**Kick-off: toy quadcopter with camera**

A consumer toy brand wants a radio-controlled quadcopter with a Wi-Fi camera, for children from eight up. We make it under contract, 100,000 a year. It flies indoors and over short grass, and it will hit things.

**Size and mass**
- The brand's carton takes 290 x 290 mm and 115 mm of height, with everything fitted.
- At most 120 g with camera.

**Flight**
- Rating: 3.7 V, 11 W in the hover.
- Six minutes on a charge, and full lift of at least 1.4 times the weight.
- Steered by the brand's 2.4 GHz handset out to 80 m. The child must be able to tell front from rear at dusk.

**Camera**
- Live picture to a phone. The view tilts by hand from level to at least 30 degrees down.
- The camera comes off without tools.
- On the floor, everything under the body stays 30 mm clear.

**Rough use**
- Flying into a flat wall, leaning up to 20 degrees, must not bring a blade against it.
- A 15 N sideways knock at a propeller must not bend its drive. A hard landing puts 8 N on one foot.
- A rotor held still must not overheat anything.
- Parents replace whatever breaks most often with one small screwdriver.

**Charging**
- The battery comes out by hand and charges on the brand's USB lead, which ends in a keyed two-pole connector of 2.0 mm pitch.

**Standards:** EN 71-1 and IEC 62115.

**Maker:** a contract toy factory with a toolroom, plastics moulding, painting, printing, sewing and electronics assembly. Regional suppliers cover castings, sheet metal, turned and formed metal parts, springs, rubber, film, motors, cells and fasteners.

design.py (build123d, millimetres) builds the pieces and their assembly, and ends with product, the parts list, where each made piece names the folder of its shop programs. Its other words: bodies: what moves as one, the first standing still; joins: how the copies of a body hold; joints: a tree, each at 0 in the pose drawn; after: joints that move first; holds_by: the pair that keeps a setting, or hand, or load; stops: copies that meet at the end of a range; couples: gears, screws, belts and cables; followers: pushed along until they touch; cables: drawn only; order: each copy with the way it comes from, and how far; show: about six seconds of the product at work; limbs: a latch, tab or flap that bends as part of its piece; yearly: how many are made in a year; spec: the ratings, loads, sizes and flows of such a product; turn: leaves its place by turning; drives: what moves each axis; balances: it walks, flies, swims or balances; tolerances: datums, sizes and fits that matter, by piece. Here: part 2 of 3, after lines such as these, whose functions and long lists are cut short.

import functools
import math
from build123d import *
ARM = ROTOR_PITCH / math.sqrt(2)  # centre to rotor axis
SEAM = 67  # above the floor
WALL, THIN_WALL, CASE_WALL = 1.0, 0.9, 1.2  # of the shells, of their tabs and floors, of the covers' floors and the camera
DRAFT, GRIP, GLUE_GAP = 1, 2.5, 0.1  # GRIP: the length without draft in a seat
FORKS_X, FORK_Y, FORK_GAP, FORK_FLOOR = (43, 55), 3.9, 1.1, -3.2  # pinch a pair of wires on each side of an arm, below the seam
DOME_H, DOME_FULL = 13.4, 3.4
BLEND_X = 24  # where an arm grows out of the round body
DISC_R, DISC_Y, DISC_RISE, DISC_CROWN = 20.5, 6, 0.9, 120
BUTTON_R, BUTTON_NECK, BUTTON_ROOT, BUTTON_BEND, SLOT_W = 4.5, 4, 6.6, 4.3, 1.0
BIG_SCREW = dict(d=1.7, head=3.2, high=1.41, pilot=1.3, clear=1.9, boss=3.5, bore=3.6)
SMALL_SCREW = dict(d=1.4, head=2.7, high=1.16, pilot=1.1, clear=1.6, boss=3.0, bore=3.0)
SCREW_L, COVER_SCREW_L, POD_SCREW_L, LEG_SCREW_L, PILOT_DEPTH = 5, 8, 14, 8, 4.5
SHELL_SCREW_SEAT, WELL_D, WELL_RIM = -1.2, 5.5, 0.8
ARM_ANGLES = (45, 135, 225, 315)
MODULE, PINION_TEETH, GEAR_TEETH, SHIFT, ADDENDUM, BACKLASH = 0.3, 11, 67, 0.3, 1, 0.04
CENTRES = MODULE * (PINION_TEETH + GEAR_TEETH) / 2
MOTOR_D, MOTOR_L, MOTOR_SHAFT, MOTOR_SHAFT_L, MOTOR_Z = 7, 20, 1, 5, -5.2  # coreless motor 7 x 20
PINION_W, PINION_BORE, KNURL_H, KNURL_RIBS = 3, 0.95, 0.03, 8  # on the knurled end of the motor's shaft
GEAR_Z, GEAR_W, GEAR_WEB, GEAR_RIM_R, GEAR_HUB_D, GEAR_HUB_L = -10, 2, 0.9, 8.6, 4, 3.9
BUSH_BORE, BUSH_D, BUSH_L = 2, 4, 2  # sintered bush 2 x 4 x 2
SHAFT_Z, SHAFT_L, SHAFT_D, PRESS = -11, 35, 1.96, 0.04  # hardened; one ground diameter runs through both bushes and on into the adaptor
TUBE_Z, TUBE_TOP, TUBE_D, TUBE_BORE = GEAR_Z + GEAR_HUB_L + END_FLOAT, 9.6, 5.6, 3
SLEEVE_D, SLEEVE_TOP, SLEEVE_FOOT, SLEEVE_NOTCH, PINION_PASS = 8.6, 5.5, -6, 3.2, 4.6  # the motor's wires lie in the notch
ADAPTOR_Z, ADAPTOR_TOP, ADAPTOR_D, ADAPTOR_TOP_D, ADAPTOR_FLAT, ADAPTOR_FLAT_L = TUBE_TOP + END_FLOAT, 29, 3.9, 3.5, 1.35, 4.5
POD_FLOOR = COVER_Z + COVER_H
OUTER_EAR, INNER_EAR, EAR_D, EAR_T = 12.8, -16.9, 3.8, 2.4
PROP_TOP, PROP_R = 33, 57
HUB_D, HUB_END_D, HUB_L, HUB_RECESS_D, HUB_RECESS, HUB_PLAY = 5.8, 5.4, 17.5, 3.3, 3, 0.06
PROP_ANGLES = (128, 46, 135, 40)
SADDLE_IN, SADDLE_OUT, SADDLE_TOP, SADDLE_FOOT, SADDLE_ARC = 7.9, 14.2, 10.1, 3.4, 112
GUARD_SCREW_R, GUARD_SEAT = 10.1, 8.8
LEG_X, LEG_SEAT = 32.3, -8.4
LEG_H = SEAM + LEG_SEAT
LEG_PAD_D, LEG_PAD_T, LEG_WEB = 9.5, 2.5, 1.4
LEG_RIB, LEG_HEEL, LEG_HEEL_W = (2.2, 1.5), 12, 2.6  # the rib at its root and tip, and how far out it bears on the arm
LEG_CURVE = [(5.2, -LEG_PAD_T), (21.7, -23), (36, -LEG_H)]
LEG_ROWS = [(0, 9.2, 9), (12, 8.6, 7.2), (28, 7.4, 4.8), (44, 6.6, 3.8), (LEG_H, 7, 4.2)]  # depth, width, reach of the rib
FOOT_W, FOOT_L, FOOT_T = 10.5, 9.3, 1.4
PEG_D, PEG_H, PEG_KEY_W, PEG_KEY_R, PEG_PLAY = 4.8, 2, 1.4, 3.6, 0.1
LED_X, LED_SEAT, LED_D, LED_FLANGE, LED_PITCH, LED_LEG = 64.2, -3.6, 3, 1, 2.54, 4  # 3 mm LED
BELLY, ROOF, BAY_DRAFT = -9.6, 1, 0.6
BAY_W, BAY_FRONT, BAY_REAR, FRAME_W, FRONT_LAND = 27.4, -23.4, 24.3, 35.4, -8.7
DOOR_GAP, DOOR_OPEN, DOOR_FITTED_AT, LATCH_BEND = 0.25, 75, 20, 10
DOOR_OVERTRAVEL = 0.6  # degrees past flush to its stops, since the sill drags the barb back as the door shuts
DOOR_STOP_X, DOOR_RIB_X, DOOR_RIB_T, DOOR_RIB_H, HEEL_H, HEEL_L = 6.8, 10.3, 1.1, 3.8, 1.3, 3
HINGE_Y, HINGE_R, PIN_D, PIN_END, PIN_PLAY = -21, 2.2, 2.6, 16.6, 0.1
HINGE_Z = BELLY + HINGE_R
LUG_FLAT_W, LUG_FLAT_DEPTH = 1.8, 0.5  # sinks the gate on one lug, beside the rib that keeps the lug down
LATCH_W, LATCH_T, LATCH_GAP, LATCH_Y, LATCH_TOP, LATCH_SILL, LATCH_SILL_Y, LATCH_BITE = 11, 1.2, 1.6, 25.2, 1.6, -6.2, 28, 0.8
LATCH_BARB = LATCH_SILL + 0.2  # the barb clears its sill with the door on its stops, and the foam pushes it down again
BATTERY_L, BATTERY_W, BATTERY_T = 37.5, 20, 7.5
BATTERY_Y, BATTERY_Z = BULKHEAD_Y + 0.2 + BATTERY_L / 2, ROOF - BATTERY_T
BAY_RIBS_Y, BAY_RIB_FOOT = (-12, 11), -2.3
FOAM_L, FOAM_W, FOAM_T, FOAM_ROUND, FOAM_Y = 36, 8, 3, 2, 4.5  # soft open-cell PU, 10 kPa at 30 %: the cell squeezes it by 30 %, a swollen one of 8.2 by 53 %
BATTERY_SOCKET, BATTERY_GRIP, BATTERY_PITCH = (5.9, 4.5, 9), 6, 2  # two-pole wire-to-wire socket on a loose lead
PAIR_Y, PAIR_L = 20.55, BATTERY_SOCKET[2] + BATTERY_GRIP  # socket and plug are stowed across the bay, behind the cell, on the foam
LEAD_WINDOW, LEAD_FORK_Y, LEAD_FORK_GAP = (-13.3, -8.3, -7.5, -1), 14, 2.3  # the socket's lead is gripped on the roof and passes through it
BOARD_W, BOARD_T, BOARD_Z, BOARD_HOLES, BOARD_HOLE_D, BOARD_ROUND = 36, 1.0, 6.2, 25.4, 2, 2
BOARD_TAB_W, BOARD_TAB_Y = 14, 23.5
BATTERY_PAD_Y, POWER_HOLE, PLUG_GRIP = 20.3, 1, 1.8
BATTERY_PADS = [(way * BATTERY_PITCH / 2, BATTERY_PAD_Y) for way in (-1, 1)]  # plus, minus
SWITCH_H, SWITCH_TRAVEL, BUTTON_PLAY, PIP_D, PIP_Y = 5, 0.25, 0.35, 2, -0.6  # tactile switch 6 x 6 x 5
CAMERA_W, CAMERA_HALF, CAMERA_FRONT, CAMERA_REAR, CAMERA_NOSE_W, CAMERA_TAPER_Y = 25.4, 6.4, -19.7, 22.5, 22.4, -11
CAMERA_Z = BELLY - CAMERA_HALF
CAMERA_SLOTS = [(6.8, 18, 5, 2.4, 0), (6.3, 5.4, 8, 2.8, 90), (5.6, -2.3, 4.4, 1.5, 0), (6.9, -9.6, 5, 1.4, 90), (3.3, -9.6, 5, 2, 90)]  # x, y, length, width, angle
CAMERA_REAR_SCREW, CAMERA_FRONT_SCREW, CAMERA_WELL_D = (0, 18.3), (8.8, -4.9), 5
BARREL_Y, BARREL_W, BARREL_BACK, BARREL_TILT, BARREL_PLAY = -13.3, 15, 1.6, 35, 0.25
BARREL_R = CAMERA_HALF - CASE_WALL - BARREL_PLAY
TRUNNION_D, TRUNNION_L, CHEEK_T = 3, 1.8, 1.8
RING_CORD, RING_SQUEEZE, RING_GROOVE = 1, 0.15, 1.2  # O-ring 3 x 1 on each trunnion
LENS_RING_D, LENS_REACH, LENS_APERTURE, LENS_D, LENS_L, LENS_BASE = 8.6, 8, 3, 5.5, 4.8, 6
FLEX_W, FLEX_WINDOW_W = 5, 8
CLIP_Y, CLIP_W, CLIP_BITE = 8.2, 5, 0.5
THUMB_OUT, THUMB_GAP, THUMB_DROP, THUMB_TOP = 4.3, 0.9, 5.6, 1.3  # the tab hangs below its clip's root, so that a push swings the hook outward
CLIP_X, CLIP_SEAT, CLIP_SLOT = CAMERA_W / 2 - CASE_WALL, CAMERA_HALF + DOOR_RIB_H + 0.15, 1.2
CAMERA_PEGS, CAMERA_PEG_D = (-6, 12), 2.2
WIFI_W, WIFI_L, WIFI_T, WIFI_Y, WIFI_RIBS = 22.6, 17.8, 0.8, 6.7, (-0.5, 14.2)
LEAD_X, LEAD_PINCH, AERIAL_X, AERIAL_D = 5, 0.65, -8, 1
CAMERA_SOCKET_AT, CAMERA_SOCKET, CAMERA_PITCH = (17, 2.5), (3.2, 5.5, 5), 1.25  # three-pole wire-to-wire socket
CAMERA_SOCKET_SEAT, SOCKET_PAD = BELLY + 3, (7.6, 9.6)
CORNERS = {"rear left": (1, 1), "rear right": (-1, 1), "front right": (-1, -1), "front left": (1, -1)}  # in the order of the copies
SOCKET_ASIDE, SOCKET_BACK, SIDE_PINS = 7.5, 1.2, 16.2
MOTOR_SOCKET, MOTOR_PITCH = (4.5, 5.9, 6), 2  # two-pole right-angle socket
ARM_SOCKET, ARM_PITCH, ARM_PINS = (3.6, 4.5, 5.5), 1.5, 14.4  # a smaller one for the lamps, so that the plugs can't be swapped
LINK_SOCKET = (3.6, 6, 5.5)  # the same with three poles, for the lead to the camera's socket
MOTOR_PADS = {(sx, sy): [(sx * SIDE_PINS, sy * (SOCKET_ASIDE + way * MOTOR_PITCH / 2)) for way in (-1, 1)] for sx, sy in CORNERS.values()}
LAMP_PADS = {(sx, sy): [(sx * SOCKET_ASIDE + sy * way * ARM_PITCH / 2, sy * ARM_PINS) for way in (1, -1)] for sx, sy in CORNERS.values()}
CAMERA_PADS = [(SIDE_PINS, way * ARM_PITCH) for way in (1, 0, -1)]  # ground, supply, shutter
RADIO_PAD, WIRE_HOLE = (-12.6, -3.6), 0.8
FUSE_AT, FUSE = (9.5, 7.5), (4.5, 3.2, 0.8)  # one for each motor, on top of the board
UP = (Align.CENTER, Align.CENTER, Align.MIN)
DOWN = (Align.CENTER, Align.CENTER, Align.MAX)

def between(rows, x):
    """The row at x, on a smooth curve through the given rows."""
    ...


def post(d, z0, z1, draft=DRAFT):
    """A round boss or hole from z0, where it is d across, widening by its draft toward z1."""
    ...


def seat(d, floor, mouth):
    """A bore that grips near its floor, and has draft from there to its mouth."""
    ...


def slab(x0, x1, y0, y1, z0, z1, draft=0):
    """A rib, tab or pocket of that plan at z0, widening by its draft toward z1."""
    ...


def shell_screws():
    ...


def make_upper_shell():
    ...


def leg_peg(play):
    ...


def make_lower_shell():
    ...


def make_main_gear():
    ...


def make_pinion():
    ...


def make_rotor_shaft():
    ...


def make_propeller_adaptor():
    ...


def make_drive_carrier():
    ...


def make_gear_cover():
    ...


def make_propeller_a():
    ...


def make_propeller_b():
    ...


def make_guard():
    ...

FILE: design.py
def under_leg():
    """What lies under the leg's pad and inside its curve."""
    with BuildPart() as part:
        with BuildSketch(Plane.XZ):
            with BuildLine():
                ThreePointArc(*LEG_CURVE)
                Polyline(LEG_CURVE[-1], (LEG_H + 30, -LEG_H), (LEG_H + 30, -LEG_H - 30), (-30, -LEG_H - 30), (-30, -LEG_PAD_T), LEG_CURVE[0])
            make_face()
        extrude(amount=30, both=True)
    return part.part


def make_leg():
    curve = Edge.make_three_point_arc(*LEG_CURVE)
    mx, mz, radius = curve.arc_center.X, curve.arc_center.Y, curve.radius
    with BuildPart() as leg:
        for k in range(8):  # a T section: the web faces inward, the rib outward
            depth = (LEG_H + 0.5) * k / 7
            width, reach = between(LEG_ROWS, depth)
            face, back = (mx + math.sqrt(r * r - (depth + mz) ** 2) for r in (radius, radius + LEG_WEB))
            half = [(face - 0.5, width / 2 + 0.1), (back, width / 2 - 0.45), (back + 0.3, LEG_RIB[0] / 2), (face + reach, LEG_RIB[1] / 2)]
            with BuildSketch(Plane.XY.offset(-depth)):
                Polygon(*[(x, -y) for x, y in half], *half[::-1], align=None)
        loft()
        with BuildSketch():
            Circle(LEG_PAD_D / 2)
            Rectangle(LEG_CURVE[0][0] + 0.6, LEG_PAD_D, align=(Align.MIN, Align.CENTER))
        extrude(amount=-LEG_PAD_T - 1)
        with BuildSketch():  # a gusset from the pad into the rib
            half = [(LEG_CURVE[0][0], LEG_PAD_D / 2 - 0.4), (0.75 * LEG_HEEL, LEG_RIB[1] / 2)]
            Polygon(*[(x, -y) for x, y in half], *half[::-1], align=None)
        extrude(amount=-LEG_HEEL, taper=-DRAFT)
        with BuildSketch(Plane.XY.offset(-LEG_H)):
            with Locations((LEG_CURVE[-1][0] + FOOT_L - FOOT_W / 2, 0)):
                Circle(FOOT_W / 2)
                Rectangle(FOOT_L - FOOT_W / 2 + 0.5, FOOT_W, align=(Align.MAX, Align.CENTER))
        extrude(amount=FOOT_T)
        add(under_leg(), mode=Mode.SUBTRACT)
        add(leg_peg(0))
        Hole(SMALL_SCREW["clear"] / 2, PEG_H + LEG_PAD_T)
    return leg.part


LATCH_KNEE = LATCH_TOP - LATCH_T - LATCH_GAP / 2
DOOR_FRONT = BAY_FRONT + 0.7
HEEL_Y = HINGE_Y + (HINGE_Z - FRONT_LAND) * math.sin(math.radians(DOOR_OPEN)) - (HINGE_Y - BAY_FRONT) * math.cos(math.radians(DOOR_OPEN))


def make_battery_door():
    half, inner, rear = BAY_W / 2 - DOOR_GAP, BELLY + WALL, BAY_REAR - DOOR_GAP - 0.15
    with BuildPart() as door:
        with BuildSketch(Plane.YZ):
            with Locations((HINGE_Y, HINGE_Z)):
                Circle(HINGE_R)
                Rectangle(rear - HINGE_Y, HINGE_R, align=(Align.MIN, Align.MAX))
            with Locations((DOOR_FRONT, BELLY)):
                Rectangle(rear - DOOR_FRONT, WALL, align=(Align.MIN, Align.MIN), mode=Mode.INTERSECT)
        extrude(amount=half, both=True)
        with BuildSketch(Plane.YZ.offset(half)):
            with Locations((HINGE_Y, HINGE_Z)):
                Circle(HINGE_R)
                Rectangle(HINGE_R, HINGE_R, align=(Align.MIN, Align.MAX))
            Polygon((HEEL_Y, BELLY - HEEL_H), (HEEL_Y + 1, BELLY - HEEL_H), (HEEL_Y + HEEL_L, BELLY), (HEEL_Y, BELLY), align=None)  # the heel
        lug = extrude(amount=DOOR_RIB_X - half)
        with BuildSketch(Plane.YZ.offset(DOOR_RIB_X)):  # stiffens the door and carries the camera's clip
            top = BELLY + DOOR_RIB_H
            Polygon((HINGE_Y, BELLY), (BAY_REAR - 3, BELLY), (BAY_REAR - 3, inner), (CLIP_Y + CLIP_W / 2 + 1, top), (HINGE_Y, top), align=None)
        rib = extrude(amount=DOOR_RIB_T)
        with BuildSketch(Plane.YZ.offset(half)):
            with Locations((HINGE_Y, HINGE_Z)):
                Circle(PIN_D / 2)
        pin = extrude(amount=PIN_END - half)
        mirror([lug, rib, pin], about=Plane.YZ)
        add(slab(half - LUG_FLAT_W, half, BAY_FRONT, HINGE_Y - HINGE_R + LUG_FLAT_DEPTH, BELLY, HINGE_Z + HINGE_R), mode=Mode.SUBTRACT)
        with BuildSketch(Plane.YZ):  # the latch
            with BuildLine():
                near, far, spread, tab = LATCH_GAP / 2, LATCH_GAP / 2 + LATCH_T, 0.3, BELLY - 1.6
                ThreePointArc((LATCH_Y - far, LATCH_KNEE), (LATCH_Y, LATCH_TOP), (LATCH_Y + far, LATCH_KNEE))
                Polyline((LATCH_Y + far, LATCH_KNEE), (LATCH_Y + far + 0.1, LATCH_BARB + 3.2), (LATCH_SILL_Y + LATCH_BITE, LATCH_BARB + 0.5), (LATCH_SILL_Y + LATCH_BITE, LATCH_BARB),
                         (LATCH_Y + far + spread + 0.1, LATCH_BARB), (LATCH_Y + far + spread, tab), (LATCH_Y + near + spread + 0.05, tab), (LATCH_Y + near, LATCH_KNEE))
                ThreePointArc((LATCH_Y + near, LATCH_KNEE), (LATCH_Y, LATCH_TOP - LATCH_T), (LATCH_Y - near, LATCH_KNEE))
                Polyline((LATCH_Y - near, LATCH_KNEE), (LATCH_Y - near - spread, BELLY), (LATCH_Y - far - spread, BELLY), (LATCH_Y - far, LATCH_KNEE))
            make_face()
        extrude(amount=LATCH_W / 2, both=True)
        for way in (1, -1):  # for the camera's clips and pegs
            add(slab(way * (DOOR_RIB_X + DOOR_RIB_T), way * BAY_W, CLIP_Y - CLIP_W / 2 - 0.3, CLIP_Y + CLIP_W / 2 + 0.3, BELLY - 1, inner + 1), mode=Mode.SUBTRACT)
        with Locations(*[(0, y, inner) for y in CAMERA_PEGS]):
            Hole(CAMERA_PEG_D / 2 + 0.1, 2 * WALL)
    return door.part


def make_battery_pad():
    with BuildPart() as pad:
        with BuildSketch():
            RectangleRounded(FOAM_W, FOAM_L, FOAM_ROUND)
        extrude(amount=FOAM_T)
    return pad.part


def make_flight_board():
    with BuildPart() as board:
        with BuildSketch() as outline:
            Rectangle(BOARD_W, BOARD_W)
            Rectangle(BOARD_TAB_W, BOARD_TAB_Y, align=(Align.CENTER, Align.MIN))
            fillet(outline.vertices(), BOARD_ROUND)
            with GridLocations(BOARD_HOLES, BOARD_HOLES, 2, 2):
                Circle(BOARD_HOLE_D / 2, mode=Mode.SUBTRACT)
            with Locations(*[pad for pads in LAMP_PADS.values() for pad in pads], *CAMERA_PADS, RADIO_PAD):
                Circle(WIRE_HOLE / 2, mode=Mode.SUBTRACT)
            with Locations(*[pad for pads in MOTOR_PADS.values() for pad in pads], *BATTERY_PADS):
                Circle(POWER_HOLE / 2, mode=Mode.SUBTRACT)
        extrude(amount=BOARD_T)
    return board.part


def camera_hull(inset):
    """Half of the camera's case, above z = 0."""
    half = CAMERA_W / 2
    with BuildPart() as hull:
        with BuildSketch() as plan:
            side = [(CAMERA_NOSE_W / 2 - inset, CAMERA_FRONT - 0.3 + inset), (half - inset, CAMERA_TAPER_Y), (half - inset, CAMERA_REAR - inset)]
            Polygon(*side, *[(-x, y) for x, y in side[::-1]], align=None)
            fillet(plan.vertices().group_by(Axis.Y)[1], 15)
            corners = plan.vertices().group_by(Axis.Y)
            fillet(corners[0] + corners[-1], 3 - inset)
        extrude(amount=CAMERA_HALF - inset, taper=DRAFT)
        fillet(hull.faces().sort_by(Axis.Z)[-1].edges(), 2 - inset)
        with BuildSketch(Plane.YZ):  # the nose is round about the barrel
            with Locations((BARREL_Y, 0)):
                Rectangle(2 * CAMERA_HALF, 2 * CAMERA_HALF, align=(Align.MAX, Align.MIN))
                Circle(CAMERA_HALF - inset - 0.05, mode=Mode.SUBTRACT)
        extrude(amount=CAMERA_W, both=True, mode=Mode.SUBTRACT)
    return hull.part


def camera_screws(top):
    """The screws whose heads lie in the top half, or in the bottom half."""
    return [(way * CAMERA_FRONT_SCREW[0], CAMERA_FRONT_SCREW[1]) for way in (1, -1)] if top else [CAMERA_REAR_SCREW]


def thumb_tab(inset):
    """The tab beside the case; or, inset by a wall, its pocket, which opens upward."""
    return slab(inset - CAMERA_W / 2 - THUMB_OUT, -inset - CAMERA_W / 2 - THUMB_GAP, CLIP_Y - CLIP_W / 2 + inset, CLIP_Y + CLIP_W / 2 - inset, THUMB_TOP if inset else 0, inset - THUMB_DROP, -0.6)


def camera_skin(top):
    """A half of the case as a solid, lying above z = 0; the bottom half is turned over about y when it is placed."""
    with BuildPart() as skin:
        add(camera_hull(0))
        with Locations(*camera_screws(top)):
            add(post(CAMERA_WELL_D, 0, -0.7, 0))
            add(post(SMALL_SCREW["bore"], 1, CAMERA_HALF, 0.6), mode=Mode.SUBTRACT)
        if top:
            with Locations(*[(0, y, CAMERA_HALF) for y in CAMERA_PEGS]):
                Cone(CAMERA_PEG_D / 2, CAMERA_PEG_D / 2 - 0.15, WALL - 0.1, align=UP)
            for way in (1, -1):
                add(slab(way * (CLIP_X - 1.6), way * CAMERA_W, CLIP_Y - CLIP_W / 2 - CLIP_SLOT, CLIP_Y + CLIP_W / 2 + CLIP_SLOT, CAMERA_HALF - 2.2, CAMERA_HALF + 1), mode=Mode.SUBTRACT)
                add(slab(way * (CLIP_X - 0.3), way * CAMERA_W, CLIP_Y - CLIP_W / 2 - CLIP_SLOT, CLIP_Y + CLIP_W / 2 + CLIP_SLOT, 1.2, CAMERA_HALF), mode=Mode.SUBTRACT)
            with BuildSketch(Plane.XZ.offset(-CLIP_Y)):
                tip = DOOR_RIB_X + DOOR_RIB_T - CLIP_BITE
                Polygon((tip, 0), (CAMERA_W / 2 + 0.1, 0), (CAMERA_W / 2 - 0.05, CLIP_SEAT + 1.6), (CLIP_X + 0.3, CLIP_SEAT + 1.6), (tip, CLIP_SEAT + 0.4), align=None)
                mirror(about=Plane.YZ)
            extrude(amount=CLIP_W / 2, both=True)
            add(slab(-CAMERA_W / 2 - THUMB_OUT, -CLIP_X, CLIP_Y - CLIP_W / 2, CLIP_Y + CLIP_W / 2, 0, THUMB_TOP))
            add(thumb_tab(0))
            add(thumb_tab(WALL), mode=Mode.SUBTRACT)
        else:
            with BuildSketch(Plane.XY.offset(CAMERA_HALF - 1.5)):
                for x, y, length, width, angle in CAMERA_SLOTS:
                    with Locations((x, y), (-x, y)):
                        SlotOverall(length, width, rotation=angle)
                with Locations((0, BARREL_Y)):
                    SlotOverall(4, 1.2, rotation=90)
            extrude(amount=2, mode=Mode.SUBTRACT)
    return skin.part


def camera_room(top):
    """The hollow of that half, round its bosses and ribs, with the mouth for the barrel."""
    cheek = BARREL_W / 2 + 0.2
    with BuildPart() as room:
        add(camera_hull(CASE_WALL))
        for way in (1, -1):
            add(slab(way * cheek, way * (cheek + CHEEK_T), CAMERA_FRONT, BARREL_Y + 3.6, 0, CAMERA_HALF, DRAFT), mode=Mode.SUBTRACT)
            add(slab(way * (cheek + 0.5), way * CAMERA_W, CAMERA_FRONT, BARREL_Y - 2.4, 0, CAMERA_HALF, DRAFT), mode=Mode.SUBTRACT)
            for y in WIFI_RIBS:
                add(slab(way * (WIFI_W / 2 - 1.8), way * CAMERA_W, y - 0.6, y + 0.6, 0 if top else WIFI_T, CAMERA_HALF, DRAFT), mode=Mode.SUBTRACT)
        add(slab(-cheek, cheek, CAMERA_FRONT - 1, BARREL_Y + (0 if top else 0.1), 0, LENS_RING_D / 2 + 0.05 if top else CAMERA_HALF + 1, -DRAFT))
        with Locations(Location((0, BARREL_Y, 0), (0, 90, 0))):
            Cylinder(TRUNNION_D / 2 + 0.1, 2 * (cheek + CHEEK_T + 0.2))
            Cylinder(TRUNNION_D / 2 + RING_CORD - RING_SQUEEZE, BARREL_W + 2 * RING_GROOVE)
        (x, y), tie = CAMERA_FRONT_SCREW, 1.9 if top else 0.6
        for way in (1, -1):
            add(slab(way * x, way * CAMERA_W, y - tie, y + tie, 0 if top else WALL, CAMERA_HALF, DRAFT), mode=Mode.SUBTRACT)
        with Locations(*camera_screws(top)):
            add(post(CAMERA_WELL_D, 0, CAMERA_HALF, 0.6), mode=Mode.SUBTRACT)
            add(post(SMALL_SCREW["boss"] + 0.15, 0, -1, 3))
            add(post(SMALL_SCREW["clear"], 1.5, -0.5, 0))
        with Locations(*camera_screws(not top)):
            add(post(SMALL_SCREW["boss"], 0, CAMERA_HALF), mode=Mode.SUBTRACT)
            add(post(SMALL_SCREW["pilot"] - 0.05, PILOT_DEPTH, 0, 0.6))
        if top:
            add(slab(-cheek, cheek, CAMERA_FRONT - 1, BARREL_Y - 3.1, 0, CAMERA_HALF + 1, -DRAFT))  # squares the brow, which stops the lens
            for way in (1, -1):
                add(slab(way * (CLIP_X - 2), way * CLIP_X, CLIP_Y - CLIP_W / 2 - 0.5, CLIP_Y + CLIP_W / 2 + 0.5, CLIP_SEAT, 0, 0.6))
            for x, width, height in ((LEAD_X, 3.2, LEAD_PINCH), (AERIAL_X, AERIAL_D + 0.2, AERIAL_D + 0.2)):  # the halves grip the lead, and stop the aerial's ferrule
                add(slab(x - width / 2, x + width / 2, CAMERA_REAR - 2, CAMERA_REAR + 1, 0, height))
    return room.part


def camera_half(top):
    with BuildPart() as half:
        add(camera_skin(top))
        add(camera_room(top), mode=Mode.SUBTRACT)
    return half.part


def make_camera_top():
    return camera_half(True)


def make_camera_bottom():
    return camera_half(False)


def make_lens_barrel():
    """The lens looks along +z; the barrel tilts about x."""
    with BuildPart() as hollow:
        with BuildSketch(Plane.YZ):
            Circle(BARREL_R - CASE_WALL)
            Rectangle(2 * (BARREL_R - CASE_WALL), BARREL_R, align=(Align.CENTER, Align.MAX))
        extrude(amount=BARREL_W, both=True)
        add(slab(CASE_WALL - BARREL_W / 2, BARREL_W / 2 - CASE_WALL, -BARREL_W, BARREL_W, -BARREL_BACK, BARREL_R, -1.5), mode=Mode.INTERSECT)
    with BuildPart() as barrel:
        with BuildSketch() as half:  # the drum's ends are crowned, for draft
            side = [(BARREL_W / 2 + TRUNNION_L, 0), (BARREL_W / 2 + TRUNNION_L, TRUNNION_D / 2), (BARREL_W / 2, TRUNNION_D / 2), (BARREL_W / 2 - 0.15, BARREL_R)]
            Polygon(*side, *[(-x, y) for x, y in side[::-1]], align=None)
            fillet(half.vertices().group_by(Axis.Y)[-1], 0.6)
        revolve(axis=Axis.X)
        add(post(LENS_RING_D - 0.1, LENS_REACH, 2, 0.6))
        fillet(barrel.faces().sort_by(Axis.Z)[-1].edges(), 0.8)
        split(bisect_by=Plane.XY.offset(-BARREL_BACK))
        add(hollow.part, mode=Mode.SUBTRACT)
        add(seat(LENS_D + GLUE_GAP, LENS_REACH - WALL, 0), mode=Mode.SUBTRACT)
        with Locations((0, 0, LENS_REACH)):
            CounterSinkHole(LENS_APERTURE / 2 - 0.3, LENS_APERTURE / 2, 2 * WALL, 90)
        add(slab(-FLEX_WINDOW_W / 2, FLEX_WINDOW_W / 2, -BARREL_R - 1, 0, 1.8, -BARREL_BACK - 1, DRAFT), mode=Mode.SUBTRACT)
    return barrel.part


# Bought pieces


def tapping_screw(size, length):
    with BuildPart() as screw:
        Cylinder(size["head"] / 2, size["high"], align=UP)
        fillet(screw.faces().sort_by(Axis.Z)[-1].edges(), 0.5 * size["high"])
        with BuildSketch(Plane.XY.offset(size["high"])):
            for angle in (0, 90):
                Rectangle(0.55 * size["head"], 0.35, rotation=angle)
        extrude(amount=-0.6 * size["high"], mode=Mode.SUBTRACT)
        Cylinder(size["d"] / 2, length - 0.8 * size["d"], align=DOWN)
        with Locations((0, 0, -length)):
            Cone(0.15, size["d"] / 2, 0.8 * size["d"], align=UP)
    return screw.part


def make_shell_screw():
    return tapping_screw(BIG_SCREW, SCREW_L)


def make_small_screw():
    return tapping_screw(SMALL_SCREW, SCREW_L)


def make_cover_screw():
    return tapping_screw(SMALL_SCREW, COVER_SCREW_L)


def make_pod_screw():
    return tapping_screw(SMALL_SCREW, POD_SCREW_L)


def make_leg_screw():
    return tapping_screw(SMALL_SCREW, LEG_SCREW_L)


def make_motor_can():
    with BuildPart() as can:
        Cylinder(MOTOR_D / 2, MOTOR_L, align=DOWN)
        fillet(can.edges().group_by(Axis.Z)[-1], 0.4)
        Cylinder(1.25, 0.5, align=UP)
        with Locations((0, 0, -MOTOR_L)):
            Cylinder(MOTOR_D / 2 - 0.5, 0.8, mode=Mode.SUBTRACT)
        with Locations((0, 0, 0.5)):
            Hole(MOTOR_SHAFT / 2 + 0.03, MOTOR_L - 1.5)
    return can.part


def make_motor_shaft():
    with BuildPart() as shaft:
        with Locations((0, 0, MOTOR_SHAFT_L)):
            Cylinder(MOTOR_SHAFT / 2, MOTOR_SHAFT_L + MOTOR_L - 3, align=DOWN)
        chamfer(shaft.edges().group_by(Axis.Z)[-1], 0.1)
        with BuildSketch(Plane.XY.offset(MOTOR_SHAFT_L - 0.5)):
            with PolarLocations(MOTOR_SHAFT / 2 + KNURL_H - 0.1, KNURL_RIBS):
                RegularPolygon(0.1, 3)
        extrude(amount=1 - PINION_W)
    return shaft.part


def make_bush():
    with BuildPart() as bush:
        Cylinder(BUSH_D / 2, BUSH_L, align=UP)
        chamfer(bush.edges().filter_by(GeomType.CIRCLE), 0.15)
        Hole(BUSH_BORE / 2, BUSH_L)
    return bush.part


def make_lamp():
    with BuildPart() as lamp:
        Cylinder(LED_D / 2, 5.2, align=UP)
        fillet(lamp.faces().sort_by(Axis.Z)[-1].edges(), 1.4)
        Cylinder(LED_D / 2 + 0.4, LED_FLANGE, align=UP)
        with GridLocations(0, LED_PITCH, 1, 2):
            Box(0.5, 0.5, LED_LEG, align=DOWN)
    return lamp.part


def make_battery():
    with BuildPart() as cell:
        Box(BATTERY_W, BATTERY_L, BATTERY_T, align=UP)
        fillet(cell.edges(), 1.5)
    return cell.part


def socket(size):
    """A keyed housing from z = 0 down; the plug goes in from below."""
    w, l, h = size
    with BuildPart() as housing:
        Box(w, l, h, align=DOWN)
        with Locations((0, 0, -h)):
            add(plug_nose(size, 0), mode=Mode.SUBTRACT)
    return housing.part


def plug_nose(size, grip):
    w, l, h = size
    with BuildPart() as nose:
        Box(w - 1 + grip, l - 1 + grip, h - 1.2, align=UP)
        with Locations((w / 2 - 0.5, 0) if w < l else (0, l / 2 - 0.5)):
            Box(*((0.5, 1.2) if w < l else (1.2, 0.5)), h - 1.2, align=UP)  # the key
    return nose.part


def plug(size, grip=PLUG_GRIP):
    with BuildPart() as body:
        add(plug_nose(size, 0.04))
        Box(size[0] - 0.2, size[1] - 0.2, grip, align=DOWN)
    return body.part


def make_battery_socket():
    return socket(BATTERY_SOCKET)


def make_battery_plug():
    return plug(BATTERY_SOCKET, BATTERY_GRIP)


def socket_axis(size):
    return Location((-SOCKET_BACK, 0, -size[0] / 2), (0, -90, 0))


def angle_socket(size, poles, pitch=ARM_PITCH, hole=WIRE_HOLE):
    """It hangs under z = 0 by its pins, with its mouth toward +x."""
    with BuildPart() as part:
        with Locations(socket_axis(size)):
            add(socket(size))
        with GridLocations(0, pitch, 1, poles):
            Cylinder(hole / 2 - 0.05, BOARD_T + 0.8, align=UP)
    return part.part


def make_motor_socket():
    return angle_socket(MOTOR_SOCKET, 2, MOTOR_PITCH, POWER_HOLE)


def make_motor_plug():
    return plug(MOTOR_SOCKET)


def make_arm_socket():
    return angle_socket(ARM_SOCKET, 2)


def make_arm_plug():
    return plug(ARM_SOCKET)


def make_link_socket():
    return angle_socket(LINK_SOCKET, 3)


def make_link_plug():
    return plug(LINK_SOCKET)


def make_camera_socket():
    with BuildPart() as part:
        with Locations((0, 0, 2)):
            add(socket(CAMERA_SOCKET))
        Box(CAMERA_SOCKET[0] + 0.8, CAMERA_SOCKET[1] + 0.8, 0.6, align=UP)
        with Locations((0, 0, 2 - CAMERA_SOCKET[2])):
            add(plug_nose(CAMERA_SOCKET, 0), mode=Mode.SUBTRACT)
    return part.part


def make_camera_plug():
    return plug(CAMERA_SOCKET)


def make_switch_body():
    with BuildPart() as body:
        Box(6, 6, 3.5, align=UP)
        with GridLocations(7.4, 4.5, 2, 2):
            Box(1.6, 0.7, 0.3, align=UP)
        with Locations((0, 0, 3.5)):
            Hole(1.8, 1.3)
    return body.part


def make_switch_plunger():
    with BuildPart() as plunger:
        with Locations((0, 0, SWITCH_H)):
            Cylinder(1.75, 2.3, align=DOWN)
        chamfer(plunger.faces().sort_by(Axis.Z)[-1].edges(), 0.15)
    return plunger.part


def make_motor_fuse():
    with BuildPart() as fuse:
        Box(*FUSE, align=UP)
    return fuse.part


def make_wifi_board():
    with BuildPart() as board:
        Box(WIFI_W, WIFI_L, WIFI_T, align=DOWN)
        with Locations((0, -0.5)):
            Box(13, 10, 1.8, align=UP)  # the radio's shield
        with Locations((0, 1.8 - WIFI_L / 2, -WIFI_T)):
            Box(9, 3, 1.2, align=DOWN)  # the flex's socket
    return board.part


def make_lens_module():
    with BuildPart() as module:
        with Locations((0, 0, LENS_REACH - WALL)):
            Cylinder(LENS_D / 2, LENS_L, align=DOWN)
            with Locations((0, 0, -LENS_L)):
                Box(LENS_BASE, LENS_BASE, 2, align=DOWN)
    return module.part


def make_friction_ring():
    with BuildPart() as ring:
        Torus((TRUNNION_D + RING_CORD) / 2, RING_CORD / 2)
    return ring.part


def make_lens_flex():
    with BuildPart() as flex:
        back = LENS_REACH - WALL - LENS_L - 2
        add(slab(-FLEX_W / 2, FLEX_W / 2, -LENS_BASE / 2 - 0.6, LENS_BASE / 2, back, back - 0.2))
        add(slab(-FLEX_W / 2, FLEX_W / 2, -LENS_BASE / 2 - 0.6, -LENS_BASE / 2 - 0.4, back, back + 1.4))
    return flex.part


AERIAL_WAY = [(AERIAL_X, WIFI_Y + WIFI_L / 2 - 2), (AERIAL_X, CAMERA_REAR + 0.5), (-14, 26.5), (-23.5, 21), (-26, 14)]
AERIAL_SLEEVE_D, AERIAL_SLEEVE_L = 3.6, 16
FERRULE_D, FERRULE_L = 1.8, 2

def make_wifi_aerial():
    start, out, *bend, end = [(x, y, AERIAL_D / 2) for x, y in AERIAL_WAY]
    with BuildPart() as aerial:
        with BuildLine():
            Line(start, out)
            Spline(out, *bend, end, tangents=((0, 1, 0), (0, -1, 0)))
        with BuildSketch(Plane(start, z_dir=(0, 1, 0))):
            Circle(AERIAL_D / 2)
        sweep()
        with BuildSketch(Plane(end, z_dir=(0, -1, 0)).offset(-0.5)):
            Circle(AERIAL_SLEEVE_D / 2)
        extrude(amount=AERIAL_SLEEVE_L)
        with BuildSketch(Plane((AERIAL_X, CAMERA_REAR - CASE_WALL - 0.2, AERIAL_D / 2), z_dir=(0, -1, 0))):
            Circle(FERRULE_D / 2)
        extrude(amount=FERRULE_L)
    return aerial.part


RADIO_WIRE_D, RADIO_WAY = 0.6, [(-15.5, -2.5, 3.2), (-21, 6, 2.4), (-18.5, 19, 1.6)]  # above the flight board


def make_radio_aerial():
    start, out = (*RADIO_PAD, -0.3), (*RADIO_PAD, BOARD_T + 0.6)
    with BuildPart() as aerial:
        with BuildLine():
            Line(start, out)
            Spline(out, *RADIO_WAY, tangents=((0, 0, 1), (0.4, 1, 0)))
        with BuildSketch(Plane(start)):
            Circle(RADIO_WIRE_D / 2)
        sweep()
    return aerial.part


# Places

FRAME = Location((0, 0, SEAM))
OVER = Rot(0, 180, 0)
ARMS = [FRAME * Rot(0, 0, angle) for angle in ARM_ANGLES]  # rear left, rear right, front right, front left
PODS = [arm * Pos(ARM, 0) for arm in ARMS]
MOTORS = [pod * Pos(-CENTRES, 0, MOTOR_Z) for pod in PODS]
ROTORS = [Location(pod.position, (0, 0, angle)) for pod, angle in zip(PODS, PROP_ANGLES)]
BOARD = FRAME * Pos(0, 0, BOARD_Z)
CAMERA = FRAME * Pos(0, 0, CAMERA_Z)
BARREL = CAMERA * Pos(0, BARREL_Y, 0) * Rot(90, 0, 0)
PAIR_Z = BATTERY_Z + BATTERY_SOCKET[0] / 2
BATTERY_PAIR = FRAME * Pos(-PAIR_L / 2, PAIR_Y, PAIR_Z) * Rot(0, -90, 0)
MOTOR_SOCKETS = [BOARD * Pos(sx * SIDE_PINS, sy * SOCKET_ASIDE) * Rot(0, 0, 90 - 90 * sx) for sx, sy in CORNERS.values()]
ARM_SOCKETS = [BOARD * Pos(sx * SOCKET_ASIDE, sy * ARM_PINS) * Rot(0, 0, 90 * sy) for sx, sy in CORNERS.values()]
CAMERA_PLUG = FRAME * Pos(*CAMERA_SOCKET_AT, CAMERA_SOCKET_SEAT + 2 - CAMERA_SOCKET[2])

if __name__ == "__main__":
    carrier, cover, gear, pinion, shaft, adaptor = make_drive_carrier(), make_gear_cover(), make_main_gear(), make_pinion(), make_rotor_shaft(), make_propeller_adaptor()
    propeller_a, propeller_b, guard, leg = make_propeller_a(), make_propeller_b(), make_guard(), make_leg()
    can, motor_shaft, bush, lamp, ring, fuse = make_motor_can(), make_motor_shaft(), make_bush(), make_lamp(), make_friction_ring(), make_motor_fuse()
    motor_socket, motor_plug, arm_socket, arm_plug = make_motor_socket(), make_motor_plug(), make_arm_socket(), make_arm_plug()
    shell_screw, small_screw, cover_screw, pod_screw, leg_screw = make_shell_screw(), make_small_screw(), make_cover_screw(), make_pod_screw(), make_leg_screw()
    assembly = Compound(children=[
        FRAME * make_lower_shell(),  # Lower shell-1
        FRAME * make_upper_shell(),  # Upper shell-1
        *[pod * carrier for pod in PODS],  # Drive carrier
        *[pod * Pos(0, 0, TUBE_Z) * bush for pod in PODS],  # Bush
        *[pod * Pos(0, 0, TUBE_TOP - BUSH_L) * bush for pod in PODS],  # Bush
        *[motor * OVER * can for motor in MOTORS],  # Motor can
        *[motor * OVER * motor_shaft for motor in MOTORS],  # Motor shaft
        *[motor * Pos(0, 0, -MOTOR_SHAFT_L) * pinion for motor in MOTORS],  # Pinion
        *[pod * Pos(0, 0, GEAR_Z) * gear for pod in PODS],  # Main gear
        *[pod * Pos(0, 0, SHAFT_Z) * shaft for pod in PODS],  # Rotor shaft
        *[rotor * Pos(0, 0, ADAPTOR_Z) * adaptor for rotor in ROTORS],  # Propeller adaptor
        *[rotor * Pos(0, 0, PROP_TOP) * propeller_a for rotor in ROTORS[1::2]],  # Propeller A
        *[rotor * Pos(0, 0, PROP_TOP) * propeller_b for rotor in ROTORS[::2]],  # Propeller B
        *[rotor * Pos(0, 0, PROP_TOP - HUB_RECESS) * small_screw for rotor in ROTORS],  # Propeller screw
        *[pod * Pos(0, 0, POD_FLOOR) * cover for pod in PODS],  # Gear cover
        *[pod * Pos(INNER_EAR, 0, POD_FLOOR - EAR_T) * OVER * cover_screw for pod in PODS],  # Cover screw
        *[pod * Pos(OUTER_EAR, 0, POD_FLOOR - EAR_T) * OVER * pod_screw for pod in PODS],  # Pod screw
        *[pod * guard for pod in PODS],  # Guard
        *[pod * Pos(GUARD_SCREW_R, 0, SADDLE_TOP) * small_screw for pod in PODS],  # Guard screw
        *[arm * Pos(LEG_X, 0, LEG_SEAT) * leg for arm in ARMS],  # Leg
        *[arm * Pos(LEG_X, 0, LEG_SEAT - LEG_PAD_T) * OVER * leg_screw for arm in ARMS],  # Leg screw
        *[arm * Pos(LED_X, 0, LED_SEAT + LED_FLANGE) * OVER * lamp for arm in ARMS[:2]],  # Red lamp
        *[arm * Pos(LED_X, 0, LED_SEAT + LED_FLANGE) * OVER * lamp for arm in ARMS[2:]],  # Green lamp
        *[FRAME * Pos(x, y, SHELL_SCREW_SEAT) * OVER * shell_screw for x, y in shell_screws()],  # Shell screw
        BOARD * make_flight_board(),  # Flight board-1
        *[BOARD * Pos(sx * BOARD_HOLES / 2, sy * BOARD_HOLES / 2, BOARD_T) * shell_screw for sx, sy in CORNERS.values()],  # Board screw
        BOARD * Pos(0, 0, BOARD_T) * make_switch_body(),  # Switch body-1
        BOARD * Pos(0, 0, BOARD_T) * make_switch_plunger(),  # Switch plunger-1
        *[BOARD * Pos(sx * FUSE_AT[0], sy * FUSE_AT[1], BOARD_T) * fuse for sx, sy in CORNERS.values()],  # Motor fuse
        BATTERY_PAIR * make_battery_socket(),  # Battery socket-1
        BOARD * make_radio_aerial(),  # Radio aerial-1
        *[place * motor_socket for place in MOTOR_SOCKETS],  # Motor socket
        *[place * socket_axis(MOTOR_SOCKET) * Pos(0, 0, -MOTOR_SOCKET[2]) * motor_plug for place in MOTOR_SOCKETS],  # Motor plug
        *[place * arm_socket for place in ARM_SOCKETS],  # Arm socket
        *[place * socket_axis(ARM_SOCKET) * Pos(0, 0, -ARM_SOCKET[2]) * arm_plug for place in ARM_SOCKETS],  # Arm plug
        BOARD * Pos(SIDE_PINS, 0) * make_link_socket(),  # Link socket-1
        BOARD * Pos(SIDE_PINS, 0) * socket_axis(LINK_SOCKET) * Pos(0, 0, -LINK_SOCKET[2]) * make_link_plug(),  # Link plug-1
        BATTERY_PAIR * Pos(0, 0, -BATTERY_SOCKET[2]) * make_battery_plug(),  # Battery plug-1
        FRAME * Pos(0, BATTERY_Y, BATTERY_Z) * make_battery(),  # Battery-1
        FRAME * Pos(0, FOAM_Y, BELLY + WALL) * make_battery_pad(),  # Battery pad-1
        FRAME * make_battery_door(),  # Battery door-1
        FRAME * Pos(*CAMERA_SOCKET_AT, CAMERA_SOCKET_SEAT) * make_camera_socket(),  # Camera socket-1
        CAMERA_PLUG * make_camera_plug(),  # Camera plug-1
        CAMERA * make_camera_top(),  # Camera top-1
        CAMERA * OVER * make_camera_bottom(),  # Camera bottom-1
        *[CAMERA * Pos(x, y, 1) * small_screw for x, y in camera_screws(True)],  # Camera screw
        CAMERA * Pos(*CAMERA_REAR_SCREW, -1) * OVER * small_screw,  # Camera screw-3
        CAMERA * Pos(0, WIFI_Y, 0) * make_wifi_board(),  # WiFi board-1
        CAMERA * make_wifi_aerial(),  # WiFi aerial-1
        BARREL * make_lens_barrel(),  # Lens barrel-1
        BARREL * make_lens_module(),  # Lens module-1
        BARREL * make_lens_flex(),  # Lens flex-1
        *[BARREL * Pos(way * (BARREL_W + RING_GROOVE) / 2, 0) * Rot(0, 90, 0) * ring for way in (1, -1)],  # Friction ring
    ])

DRIVES = list(enumerate(CORNERS, 1))
HINGE = [0, HINGE_Y, SEAM + HINGE_Z]
PROPELLERS = ["Propeller B-1", "Propeller A-1", "Propeller B-2", "Propeller A-2"]
LAMPS = ["Red lamp-1", "Red lamp-2", "Green lamp-1", "Green lamp-2"]
WIRE_D, LEAD_D, BATTERY_WIRE_D, BATTERY_BEND = 0.6, 0.8, 1.2, 3.7
LANE_X, LANE_Z = PAIR_L / 2 + BATTERY_BEND, BAY_RIB_FOOT - 0.9  # the battery's leads lie beside the cell, between its guides and the camera's clips
LEAD_SAG = 17
ABOVE, BELOW, AHEAD, ASTERN, PORT, STARBOARD = [0, 0, 1], [0, 0, -1], [0, -1, 0], [0, 1, 0], [1, 0, 0], [-1, 0, 0]
OUTWARD = [1, 0, 0]  # along an arm


def made(folder, material, finish):
    return {"folder": folder, "material": material, "finish": finish}


def copies(name, count):
    return [f"{name}-{k}" for k in range(1, count + 1)]


def put(names, way=None, travel=None):
    return {"put": names if isinstance(names, list) else [names], **({"from": way, "travel": travel} if way else {})}


def wire(colour, d, way):
    """way: body, point from the seam, heading."""
    return {"d": d, "finish": f"{colour} plastic", "through": [[body, [x, y, z + SEAM], list(heading)] for body, (x, y, z), heading in way]}


def arm_wire(colour, corner, side, k, way):
    """From a motor's (side -1) or lamp's (1) plug down into the forks along that side of an arm. k: 0 is the wire nearer the wall. way: further points and headings as along, across, up."""
    turned = lambda u, v, z: (corner[0] * (u - v) / math.sqrt(2), corner[1] * (u + v) / math.sqrt(2), z)
    pins, size, pitch = (ARM_PINS, ARM_SOCKET, ARM_PITCH) if side > 0 else (SIDE_PINS, MOTOR_SOCKET, MOTOR_PITCH)
    x, y, apart = pins - SOCKET_BACK + size[2] + PLUG_GRIP, SOCKET_ASIDE + (k - 0.5) * pitch, (0.5 - k) * WIRE_D
    start = [(((x + y) / math.sqrt(2), side * (x - y) / math.sqrt(2), BOARD_Z - size[0] / 2), (1, side, 0)), ((BLEND_X + 2.5, side * (12 + 1.5 * apart), 2), (1, -0.2 * side, -0.6)),
             ((LEG_X + 3, side * (6.5 + apart), -1.8), (1, -0.6 * side, -0.25)), *[((u, side * (FORK_Y + apart), FORK_FLOOR + WIRE_D / 2 + 0.1), OUTWARD) for u in FORKS_X]]
    return wire(colour, WIRE_D, [("airframe", turned(*point), turned(*heading)) for point, heading in start + way])


def motor_wire(colour, corner, k):
    """Over the lamp, through the sleeve's notch, up the can, and over under the cap into the motor's end."""
    v, rise, top, bend = (k - 0.5) * WIRE_D, ARM - CENTRES - MOTOR_D / 2 - 0.35, MOTOR_Z + MOTOR_L, 1.9
    return arm_wire(colour, corner, -1, k, [((LED_X - 2, v - 2, 1.8), (1, 0.5, 0.7)), ((rise - bend, v, SLEEVE_NOTCH + 0.2), OUTWARD), ((rise, v, SLEEVE_NOTCH + 0.2 + bend), ABOVE), ((rise, v, top), ABOVE),
                                            ((rise + bend, v, top + bend), OUTWARD), ((rise + 2 * bend, v, top), BELOW), ((rise + 2 * bend, v, top - 0.4), BELOW)])


def lamp_wire(corner, k):
    """Red is the anode's, and lies in the same pole of every plug."""
    colour = "red" if (k == 1) == (corner[0] == corner[1]) else "black"
    return arm_wire(colour, corner, 1, k, [((LED_X - 0.25, (0.5 - k) * LED_PITCH, LED_SEAT + LED_FLANGE + LED_LEG / 2), OUTWARD)])


def bay_wire(colour, side, k, way):
    """From the battery's plug (side 1) or socket (-1) round the cell's corner and forward along its side. k: 0 inside, 1 outside."""
    x = side * (LANE_X + k * BATTERY_WIRE_D)
    start = [((side * PAIR_L / 2, PAIR_Y, PAIR_Z + (0.5 - k) * BATTERY_PITCH), (side, 0, 0)), ((x, PAIR_Y - BATTERY_BEND - k * BATTERY_WIRE_D, LANE_Z), AHEAD)]
    return wire(colour, BATTERY_WIRE_D, [("airframe", *step) for step in start + way(x)])


def battery_wire(colour, k):
    """On to the cell's front end."""
    front = BATTERY_Y - BATTERY_L / 2
    return bay_wire(colour, 1, k, lambda x: [((x, front + 14, LANE_Z), AHEAD), ((BATTERY_W / 2 - 0.2, front + 8 - 2.5 * k, LANE_Z), (-1, -2, 0))])


def supply_wire(colour, k):
    """On up through the roof, and back through its fork to the flight board. Its free 30 let the socket come 20 clear of the belly, into the hand."""
    (px, py), turn, low = BATTERY_PADS[1 - k], LEAD_WINDOW[3], ROOF + WALL + BATTERY_WIRE_D / 2
    fork = (0.5 - k) * BATTERY_WIRE_D
    return bay_wire(colour, -1, k, lambda x: [((x, turn, LANE_Z), AHEAD), ((x, turn - BATTERY_BEND, LANE_Z + BATTERY_BEND), ABOVE), ((x, turn, LANE_Z + 2 * BATTERY_BEND), ASTERN),
                                              (((x + fork) / 2, (turn + LEAD_FORK_Y) / 2 - 1 + k, low + 0.8), (1, 0.5, -0.1)), ((fork, LEAD_FORK_Y - 1, low), ASTERN),
                                              ((fork, py - BATTERY_BEND, low), ASTERN), ((px, py, BOARD_Z), ABOVE)])


def socket_wire(colour, k):
    """From the plug at the flight board, round a loop, into the back of the socket in the belly."""
    (x, y), (sx, sy) = CAMERA_PADS[k], CAMERA_SOCKET_AT
    out, z, pin, bend = x - SOCKET_BACK + LINK_SOCKET[2] + PLUG_GRIP, BOARD_Z - LINK_SOCKET[0] / 2, sy + (1 - k) * CAMERA_PITCH, 2.6
    way = [((out, y, z), PORT), ((out + bend, (y + pin) / 2, z - bend), (0, 0.5, -1)), ((out, pin, z - 2 * bend), STARBOARD),
           ((sx + bend, pin, z - 2 * bend), STARBOARD), ((sx, pin, CAMERA_SOCKET_SEAT + 2), BELOW)]
    return wire(colour, WIRE_D, [("airframe", *step) for step in way])


def camera_wire(colour, k):
    """It hangs in a loop that lets the door open with the camera plugged in."""
    (sx, sy), side = CAMERA_SOCKET_AT, k - 1
    plug_end, low, z = CAMERA_SOCKET_SEAT + 2 - CAMERA_SOCKET[2] - PLUG_GRIP, CAMERA_Z - LEAD_SAG, CAMERA_Z + LEAD_PINCH / 2
    return wire(colour, LEAD_D, [("airframe", (sx, sy - side * CAMERA_PITCH, plug_end), BELOW), ("airframe", (sx - 0.4 + side, sy + 1 - side, low + 8), (0, 0.3, -1)),
                                 ("airframe", (sx - 3 + side, sy + 11, low), (-0.4, 1, 0)), ("door", (LEAD_X + 3.5 + side, CAMERA_REAR + 3.5, low + 8), (-0.4, 0.7, 1)),
                                 ("door", (LEAD_X + 1 + side, CAMERA_REAR + 5.5, z - 3.5), (-0.3, -0.2, 1)), ("door", (LEAD_X + side, CAMERA_REAR + 0.5, z), AHEAD),
                                 ("door", (LEAD_X + side, WIFI_Y + WIFI_L / 2 - 1.5, z), AHEAD)])


def drive_steps(k):
    return {"group": f"drive {k}", "steps": [
        put(f"Drive carrier-{k}"), put(f"Bush-{k}", BELOW, 5), put(f"Bush-{k + 4}", ABOVE, 5),
        {"group": f"motor {k}", "steps": [put([f"Motor can-{k}", f"Motor shaft-{k}"]), put(f"Pinion-{k}", BELOW, 6)]}, put(f"@motor {k}", ABOVE, 22),
        {"group": f"shaft {k}", "steps": [put(f"Rotor shaft-{k}"), put(f"Main gear-{k}", BELOW, 7)]}, put(f"@shaft {k}", BELOW, 36),
        put(f"Propeller adaptor-{k}", ABOVE, 17)]}


def spin(turns):
    """A rotors turn clockwise, B rotors anticlockwise."""
    return {f"{name} rotor": 360 * turns * sx * sy for name, (sx, sy) in CORNERS.items()}


BLACK, WHITE = "#1b1b1e plastic", "white plastic"
MOTOR = "coreless motor 7 x 20, knurled shaft 1, 3.7 V, 55000 rpm, 0.6 ohm"
SWITCH = "tactile switch 6 x 6 x 5, surface mount, 1.6 N"
LENS = "VGA lens module 6 x 6 on a flex"
product = {
    "name": "Toy quadcopter with Wi-Fi camera",
    "yearly": 100000,
    "pieces": {
        "Lower shell": made("lower_shell", "ABS", BLACK),
        "Upper shell": made("upper_shell", "ABS", BLACK),
        "Drive carrier": made("drive_carrier", "acetal (POM)", BLACK),
        "Pinion": made("pinion", "PA6", WHITE),
        "Main gear": made("main_gear", "acetal (POM)", WHITE),
        "Rotor shaft": made("rotor_shaft", "stainless steel 420", "steel"),
        "Propeller adaptor": made("propeller_adaptor", "acetal (POM)", BLACK),
        "Propeller A": made("propeller_a", "PP", BLACK),
        "Propeller B": made("propeller_b", "PP", BLACK),
        "Gear cover": made("gear_cover", "ABS", BLACK),
        "Guard": made("guard", "PP", BLACK),
        "Leg": made("leg", "PP", BLACK),
        "Flight board": made("flight_board", "FR4", "green"),
        "Battery pad": made("battery_pad", "foam", "black foam"),
        "Battery door": made("battery_door", "ABS", BLACK),
        "Camera top": made("camera_top", "ABS", WHITE),
        "Camera bottom": made("camera_bottom", "ABS", WHITE),
        "Lens barrel": made("lens_barrel", "ABS", WHITE),
        "Motor can": {"bought": MOTOR, "material": "steel, nickel plated", "finish": "nickel", "grams": 3.31},
        "Motor shaft": {"bought": MOTOR, "material": "stainless steel", "finish": "steel", "grams": 0.18},
        "Bush": {"bought": "sintered bronze bush 2 x 4 x 2", "material": "sintered bronze", "finish": "bronze", "grams": 0.12},
        "Red lamp": {"bought": "LED 3", "finish": "#ff3030 plastic", "grams": 0.1},
        "Green lamp": {"bought": "LED 3", "finish": "#30f060 plastic", "grams": 0.1},
        "Switch body": {"bought": SWITCH, "material": "pa6", "finish": "black plastic", "grams": 0.25},
        "Switch plunger": {"bought": SWITCH, "material": "pom", "finish": "grey plastic", "grams": 0.03},
        "Motor fuse": {"bought": "resettable fuse 1812, surface mount, 6 V, holds 2 A, trips at 4 A, 0.05 ohm", "material": "FR4", "finish": "black plastic", "grams": 0.04},
        "Battery": {"bought": "lithium polymer pouch cell 752035, 3.7 V, 400 mAh, 25 C, with protection board (cuts off at 10 A) and thermistor", "material": "foil pouch, lithium polymer", "finish": "silver foil", "grams": 11},
        "Battery socket": {"bought": "wire socket, 2 poles, 2.0 mm pitch, keyed, 9 A", "material": "pa6", "finish": WHITE, "grams": 0.2},
        "Battery plug": {"bought": "plug, 2 poles, 2.0 mm pitch, keyed, 9 A", "material": "pa6", "finish": WHITE, "grams": 0.2},
        "Motor socket": {"bought": "right-angle board socket, 2 poles, 2.0 mm pitch, keyed, 9 A", "material": "pa6", "finish": WHITE, "grams": 0.15},
        "Motor plug": {"bought": "short plug, 2 poles, 2.0 mm pitch, keyed, 9 A", "material": "pa6", "finish": WHITE, "grams": 0.12},
        "Arm socket": {"bought": "right-angle board socket, 2 poles, 1.5 mm pitch, keyed, 3.5 A", "material": "pa6", "finish": WHITE, "grams": 0.1},
        "Arm plug": {"bought": "plug, 2 poles, 1.5 mm pitch, keyed, 3.5 A", "material": "pa6", "finish": WHITE, "grams": 0.08},
        "Link socket": {"bought": "right-angle board socket, 3 poles, 1.5 mm pitch, keyed, 3 A", "material": "pa6", "finish": WHITE, "grams": 0.12},
        "Link plug": {"bought": "plug, 3 poles, 1.5 mm pitch, keyed, 3 A", "material": "pa6", "finish": WHITE, "grams": 0.1},
        "Camera socket": {"bought": "wire socket, 3 poles, 1.25 mm pitch, keyed, 1 A", "material": "pa6", "finish": WHITE, "grams": 0.1},
        "Camera plug": {"bought": "plug, 3 poles, 1.25 mm pitch, keyed, 1 A", "material": "pa6", "finish": WHITE, "grams": 0.1},
        "WiFi board": {"bought": "Wi-Fi video module 2.4 GHz, 3.7 V, 0.9 W", "material": "FR4", "finish": "#1d5a3c plastic", "grams": 1.8},
        "WiFi aerial": {"bought": "sleeve aerial 2.4 GHz on 1 mm coaxial lead", "material": "copper wire in pvc", "finish": "dark grey plastic", "grams": 0.6},
        "Lens module": {"bought": LENS, "material": "PC", "finish": "black plastic", "grams": 0.25},
        "Lens flex": {"bought": LENS, "material": "polyimide", "finish": "#e08a20 plastic", "grams": 0.02},
        "Friction ring": {"bought": "ORING 3x1", "finish": "black rubber"},
        "Radio aerial": {"bought": "quarter-wave wire aerial 2.4 GHz, 0.6 x 31", "material": "copper wire in pvc", "finish": WHITE, "grams": 0.03},
        "Shell screw": {"bought": "TAPPING 1.7x5", "finish": "blackened steel"},
        "Board screw": {"bought": "TAPPING 1.7x5", "finish": "zinc steel"},
        "Leg screw": {"bought": "TAPPING 1.4x8", "finish": "blackened steel"},
        "Cover screw": {"bought": "TAPPING 1.4x8", "finish": "zinc steel"},
        "Pod screw": {"bought": "TAPPING 1.4x14", "finish": "zinc steel"},
        **{name + " screw": {"bought": "TAPPING 1.4x5", "finish": "blackened steel"} for name in ("Propeller", "Guard", "Camera")},
    },
    "bodies": {
        "airframe": ["Lower shell-1"],
        **{f"{name} rotor": [f"{piece}-{k}" for piece in ("Rotor shaft", "Main gear", "Propeller adaptor", "Propeller screw")] + [PROPELLERS[k - 1]] for k, name in DRIVES},
        **{f"{name} motor": [f"Motor shaft-{k}", f"Pinion-{k}"] for k, name in DRIVES},
        "door": ["Battery door-1", "Battery pad-1", "Camera top-1", "Camera bottom-1", *copies("Camera screw", 3), "WiFi board-1", "WiFi aerial-1"],
        "lens": ["Lens barrel-1", "Lens module-1", "Lens flex-1", *copies("Friction ring", 2)],
        "plunger": ["Switch plunger-1"],
    },
    "joins": [
        *[[a, b, "press"] for k, _ in DRIVES for a, b in (
            (f"Bush-{k}", f"Drive carrier-{k}"), (f"Bush-{k + 4}", f"Drive carrier-{k}"), (f"Motor can-{k}", f"Drive carrier-{k}"), (f"Pinion-{k}", f"Motor shaft-{k}"),
            (f"Main gear-{k}", f"Rotor shaft-{k}"), (f"Propeller adaptor-{k}", f"Rotor shaft-{k}"))],
        *[[name, "Lower shell-1", "glue"] for name in LAMPS],
        *[[name, "Flight board-1", "solder"] for name in ("Switch body-1", *copies("Motor fuse", 4), "Link socket-1", "Radio aerial-1", *copies("Motor socket", 4), *copies("Arm socket", 4))],
        # The plugs hold by the springs of their contacts and pull out by hand
        *[[f"{name} plug-{k}", f"{name} socket-{k}", "press"] for name in ("Motor", "Arm") for k, _ in DRIVES],
        *[[f"{name} plug-1", f"{name} socket-1", "press"] for name in ("Battery", "Link", "Camera")],
        ["Battery pad-1", "Battery door-1", "glue"],
        ["Battery door-1", "Lower shell-1", "snap"],  # its pins, over the lips of their cradles
        ["Camera socket-1", "Lower shell-1", "glue"],
        ["Camera top-1", "Battery door-1", "snap"],
        ["WiFi aerial-1", "WiFi board-1", "solder"],
        ["Lens module-1", "Lens barrel-1", "glue"],
        ["Lens flex-1", "Lens module-1", "solder"],
    ],
    "joints": [
        *[{"name": f"{name} rotor", "type": "hinge", "on": "airframe", "moves": f"{name} rotor", "at": list(PODS[k - 1].position), "axis": ABOVE} for k, name in DRIVES],
        *[{"name": f"{name} motor", "type": "hinge", "on": "airframe", "moves": f"{name} motor", "at": list(MOTORS[k - 1].position), "axis": ABOVE} for k, name in DRIVES],
        {"name": "door", "type": "hinge", "on": "airframe", "moves": "door", "at": HINGE, "axis": STARBOARD, "range": [-DOOR_OVERTRAVEL, DOOR_OPEN], "after": {"latch": LATCH_BEND}, "holds_by": ["Battery door-1", "Lower shell-1"]},
        {"name": "lens tilt", "type": "hinge", "on": "door", "moves": "lens", "at": list(BARREL.position), "axis": PORT, "range": [0, BARREL_TILT], "holds_by": ["Friction ring-1", "Camera top-1"]},
        {"name": "switch", "type": "slide", "on": "airframe", "moves": "plunger", "at": [0, 0, SEAM + BOARD_Z + BOARD_T + SWITCH_H], "axis": BELOW, "range": [0, SWITCH_TRAVEL]},
    ],
    "limbs": [
        {"name": "latch", "of": "Battery door-1", "box": [[-LATCH_W, LATCH_Y, BELLY - 2], [LATCH_W, LATCH_SILL_Y + 1, LATCH_KNEE]], "at": [0, LATCH_Y + (LATCH_GAP + LATCH_T) / 2, SEAM + LATCH_KNEE], "axis": STARBOARD, "range": [0, LATCH_BEND]},
        {"name": "power button", "of": "Upper shell-1", "box": [[-BUTTON_R, -BUTTON_R, DOME_H - 3], [BUTTON_R, BUTTON_ROOT - 0.3, DOME_H + 2]], "at": [0, BUTTON_ROOT - 0.3, SEAM + DOME_H + DISC_RISE - WALL / 2], "axis": PORT, "range": [0, BUTTON_BEND]},
    ],
    "followers": [{"joint": "switch", "between": ["Switch plunger-1", "power button"], "toward": -1}],
    "stops": [
        {"joint": "door", "at": -DOOR_OVERTRAVEL, "between": ["Battery door-1", "Lower shell-1"]},
        {"joint": "door", "at": DOOR_OPEN, "between": ["Battery door-1", "Lower shell-1"]},
        {"joint": "lens tilt", "at": 0, "between": ["Lens barrel-1", "Camera top-1"]},
        {"joint": "lens tilt", "at": BARREL_TILT, "between": ["Lens barrel-1", "Camera bottom-1"]},
    ],
    "couples": [{"follows": f"{name} motor", "drive": f"{name} rotor", "ratio": -GEAR_TEETH / PINION_TEETH, "between": [f"Pinion-{k}", f"Main gear-{k}"]} for k, name in DRIVES],
    # 0.64 mN m/A through 6.09 to 1 at 85 %: 1 A rated, 3.1 A peak. It hovers at 5500 rpm and 2.5 mN m; flat out at 3.7 V a rotor makes 7000 rpm and lifts 42 g
    "drives": [{"joint": f"{name} rotor", "by": [f"Motor can-{k}", f"Motor shaft-{k}"], "rated": 0.003, "peak": 0.01, "speed": 42000} for k, name in DRIVES],
    "balances": True,
    # Rails
    #   VBAT  3.7 V, 3 A hovering, 5.3 A flat out: the cell, its red and black lead, the battery plug, and the socket on its lead. All of it returns through the shunt R19.
    #   VSW   3.7 V, 0.3 A: VBAT behind transistor Q6, which the power button turns on and off. Off, the gates' resistors cut all four drives.
    #   +3V0  3.0 V, 50 mA: VSW through regulator U4, for the controller U1, the gyro and accelerometer U2 and the radio U3.
    # Loads
    #   Motors, 1.2 A each flat out, 3.1 A speeding up: VBAT, a resettable fuse each and MOSFETs Q1 to Q4 with their 2 A diodes; a 9 A plug and a pair along each arm, red and blue (A) or white and black (B).
    #     A blocked one draws 5.7 A, and its fuse trips at 4 A if U1 fails. U1 reads the shunt, keeps the sum under 8 A, and stops all four when it has stood 2 A above what the duties ask for 0.1 s.
    #   Lamps, 10 mA each: VBAT, a resistor each and transistor Q5; a smaller plug and a pair along each arm.
    #   Camera, 0.25 A: VSW, shutter line and ground through the link plug and the socket in the belly; red, yellow and black. Its lens module hangs on a flex.
    #   The rotors have no brakes or encoders.
    "cables": [
        *[motor_wire(colour, corner, k) for corner in CORNERS.values() for k, colour in enumerate(("white", "black") if corner[0] == corner[1] else ("red", "blue"))],
        *[lamp_wire(corner, k) for corner in CORNERS.values() for k in (0, 1)],
        *[run(colour, k) for run in (battery_wire, supply_wire) for k, colour in enumerate(("black", "red"))],
        *[run(colour, k) for run in (socket_wire, camera_wire) for k, colour in enumerate(("black", "red", "yellow"))],
        wire("orange", 0.2, [("lens", (0, BARREL_Y, CAMERA_Z), ASTERN), ("door", (0, BARREL_Y + 5, CAMERA_Z + 2), ASTERN), ("door", (0, WIFI_Y - WIFI_L / 2 + 0.3, CAMERA_Z - WIFI_T - 0.6), ASTERN)]),
    ],
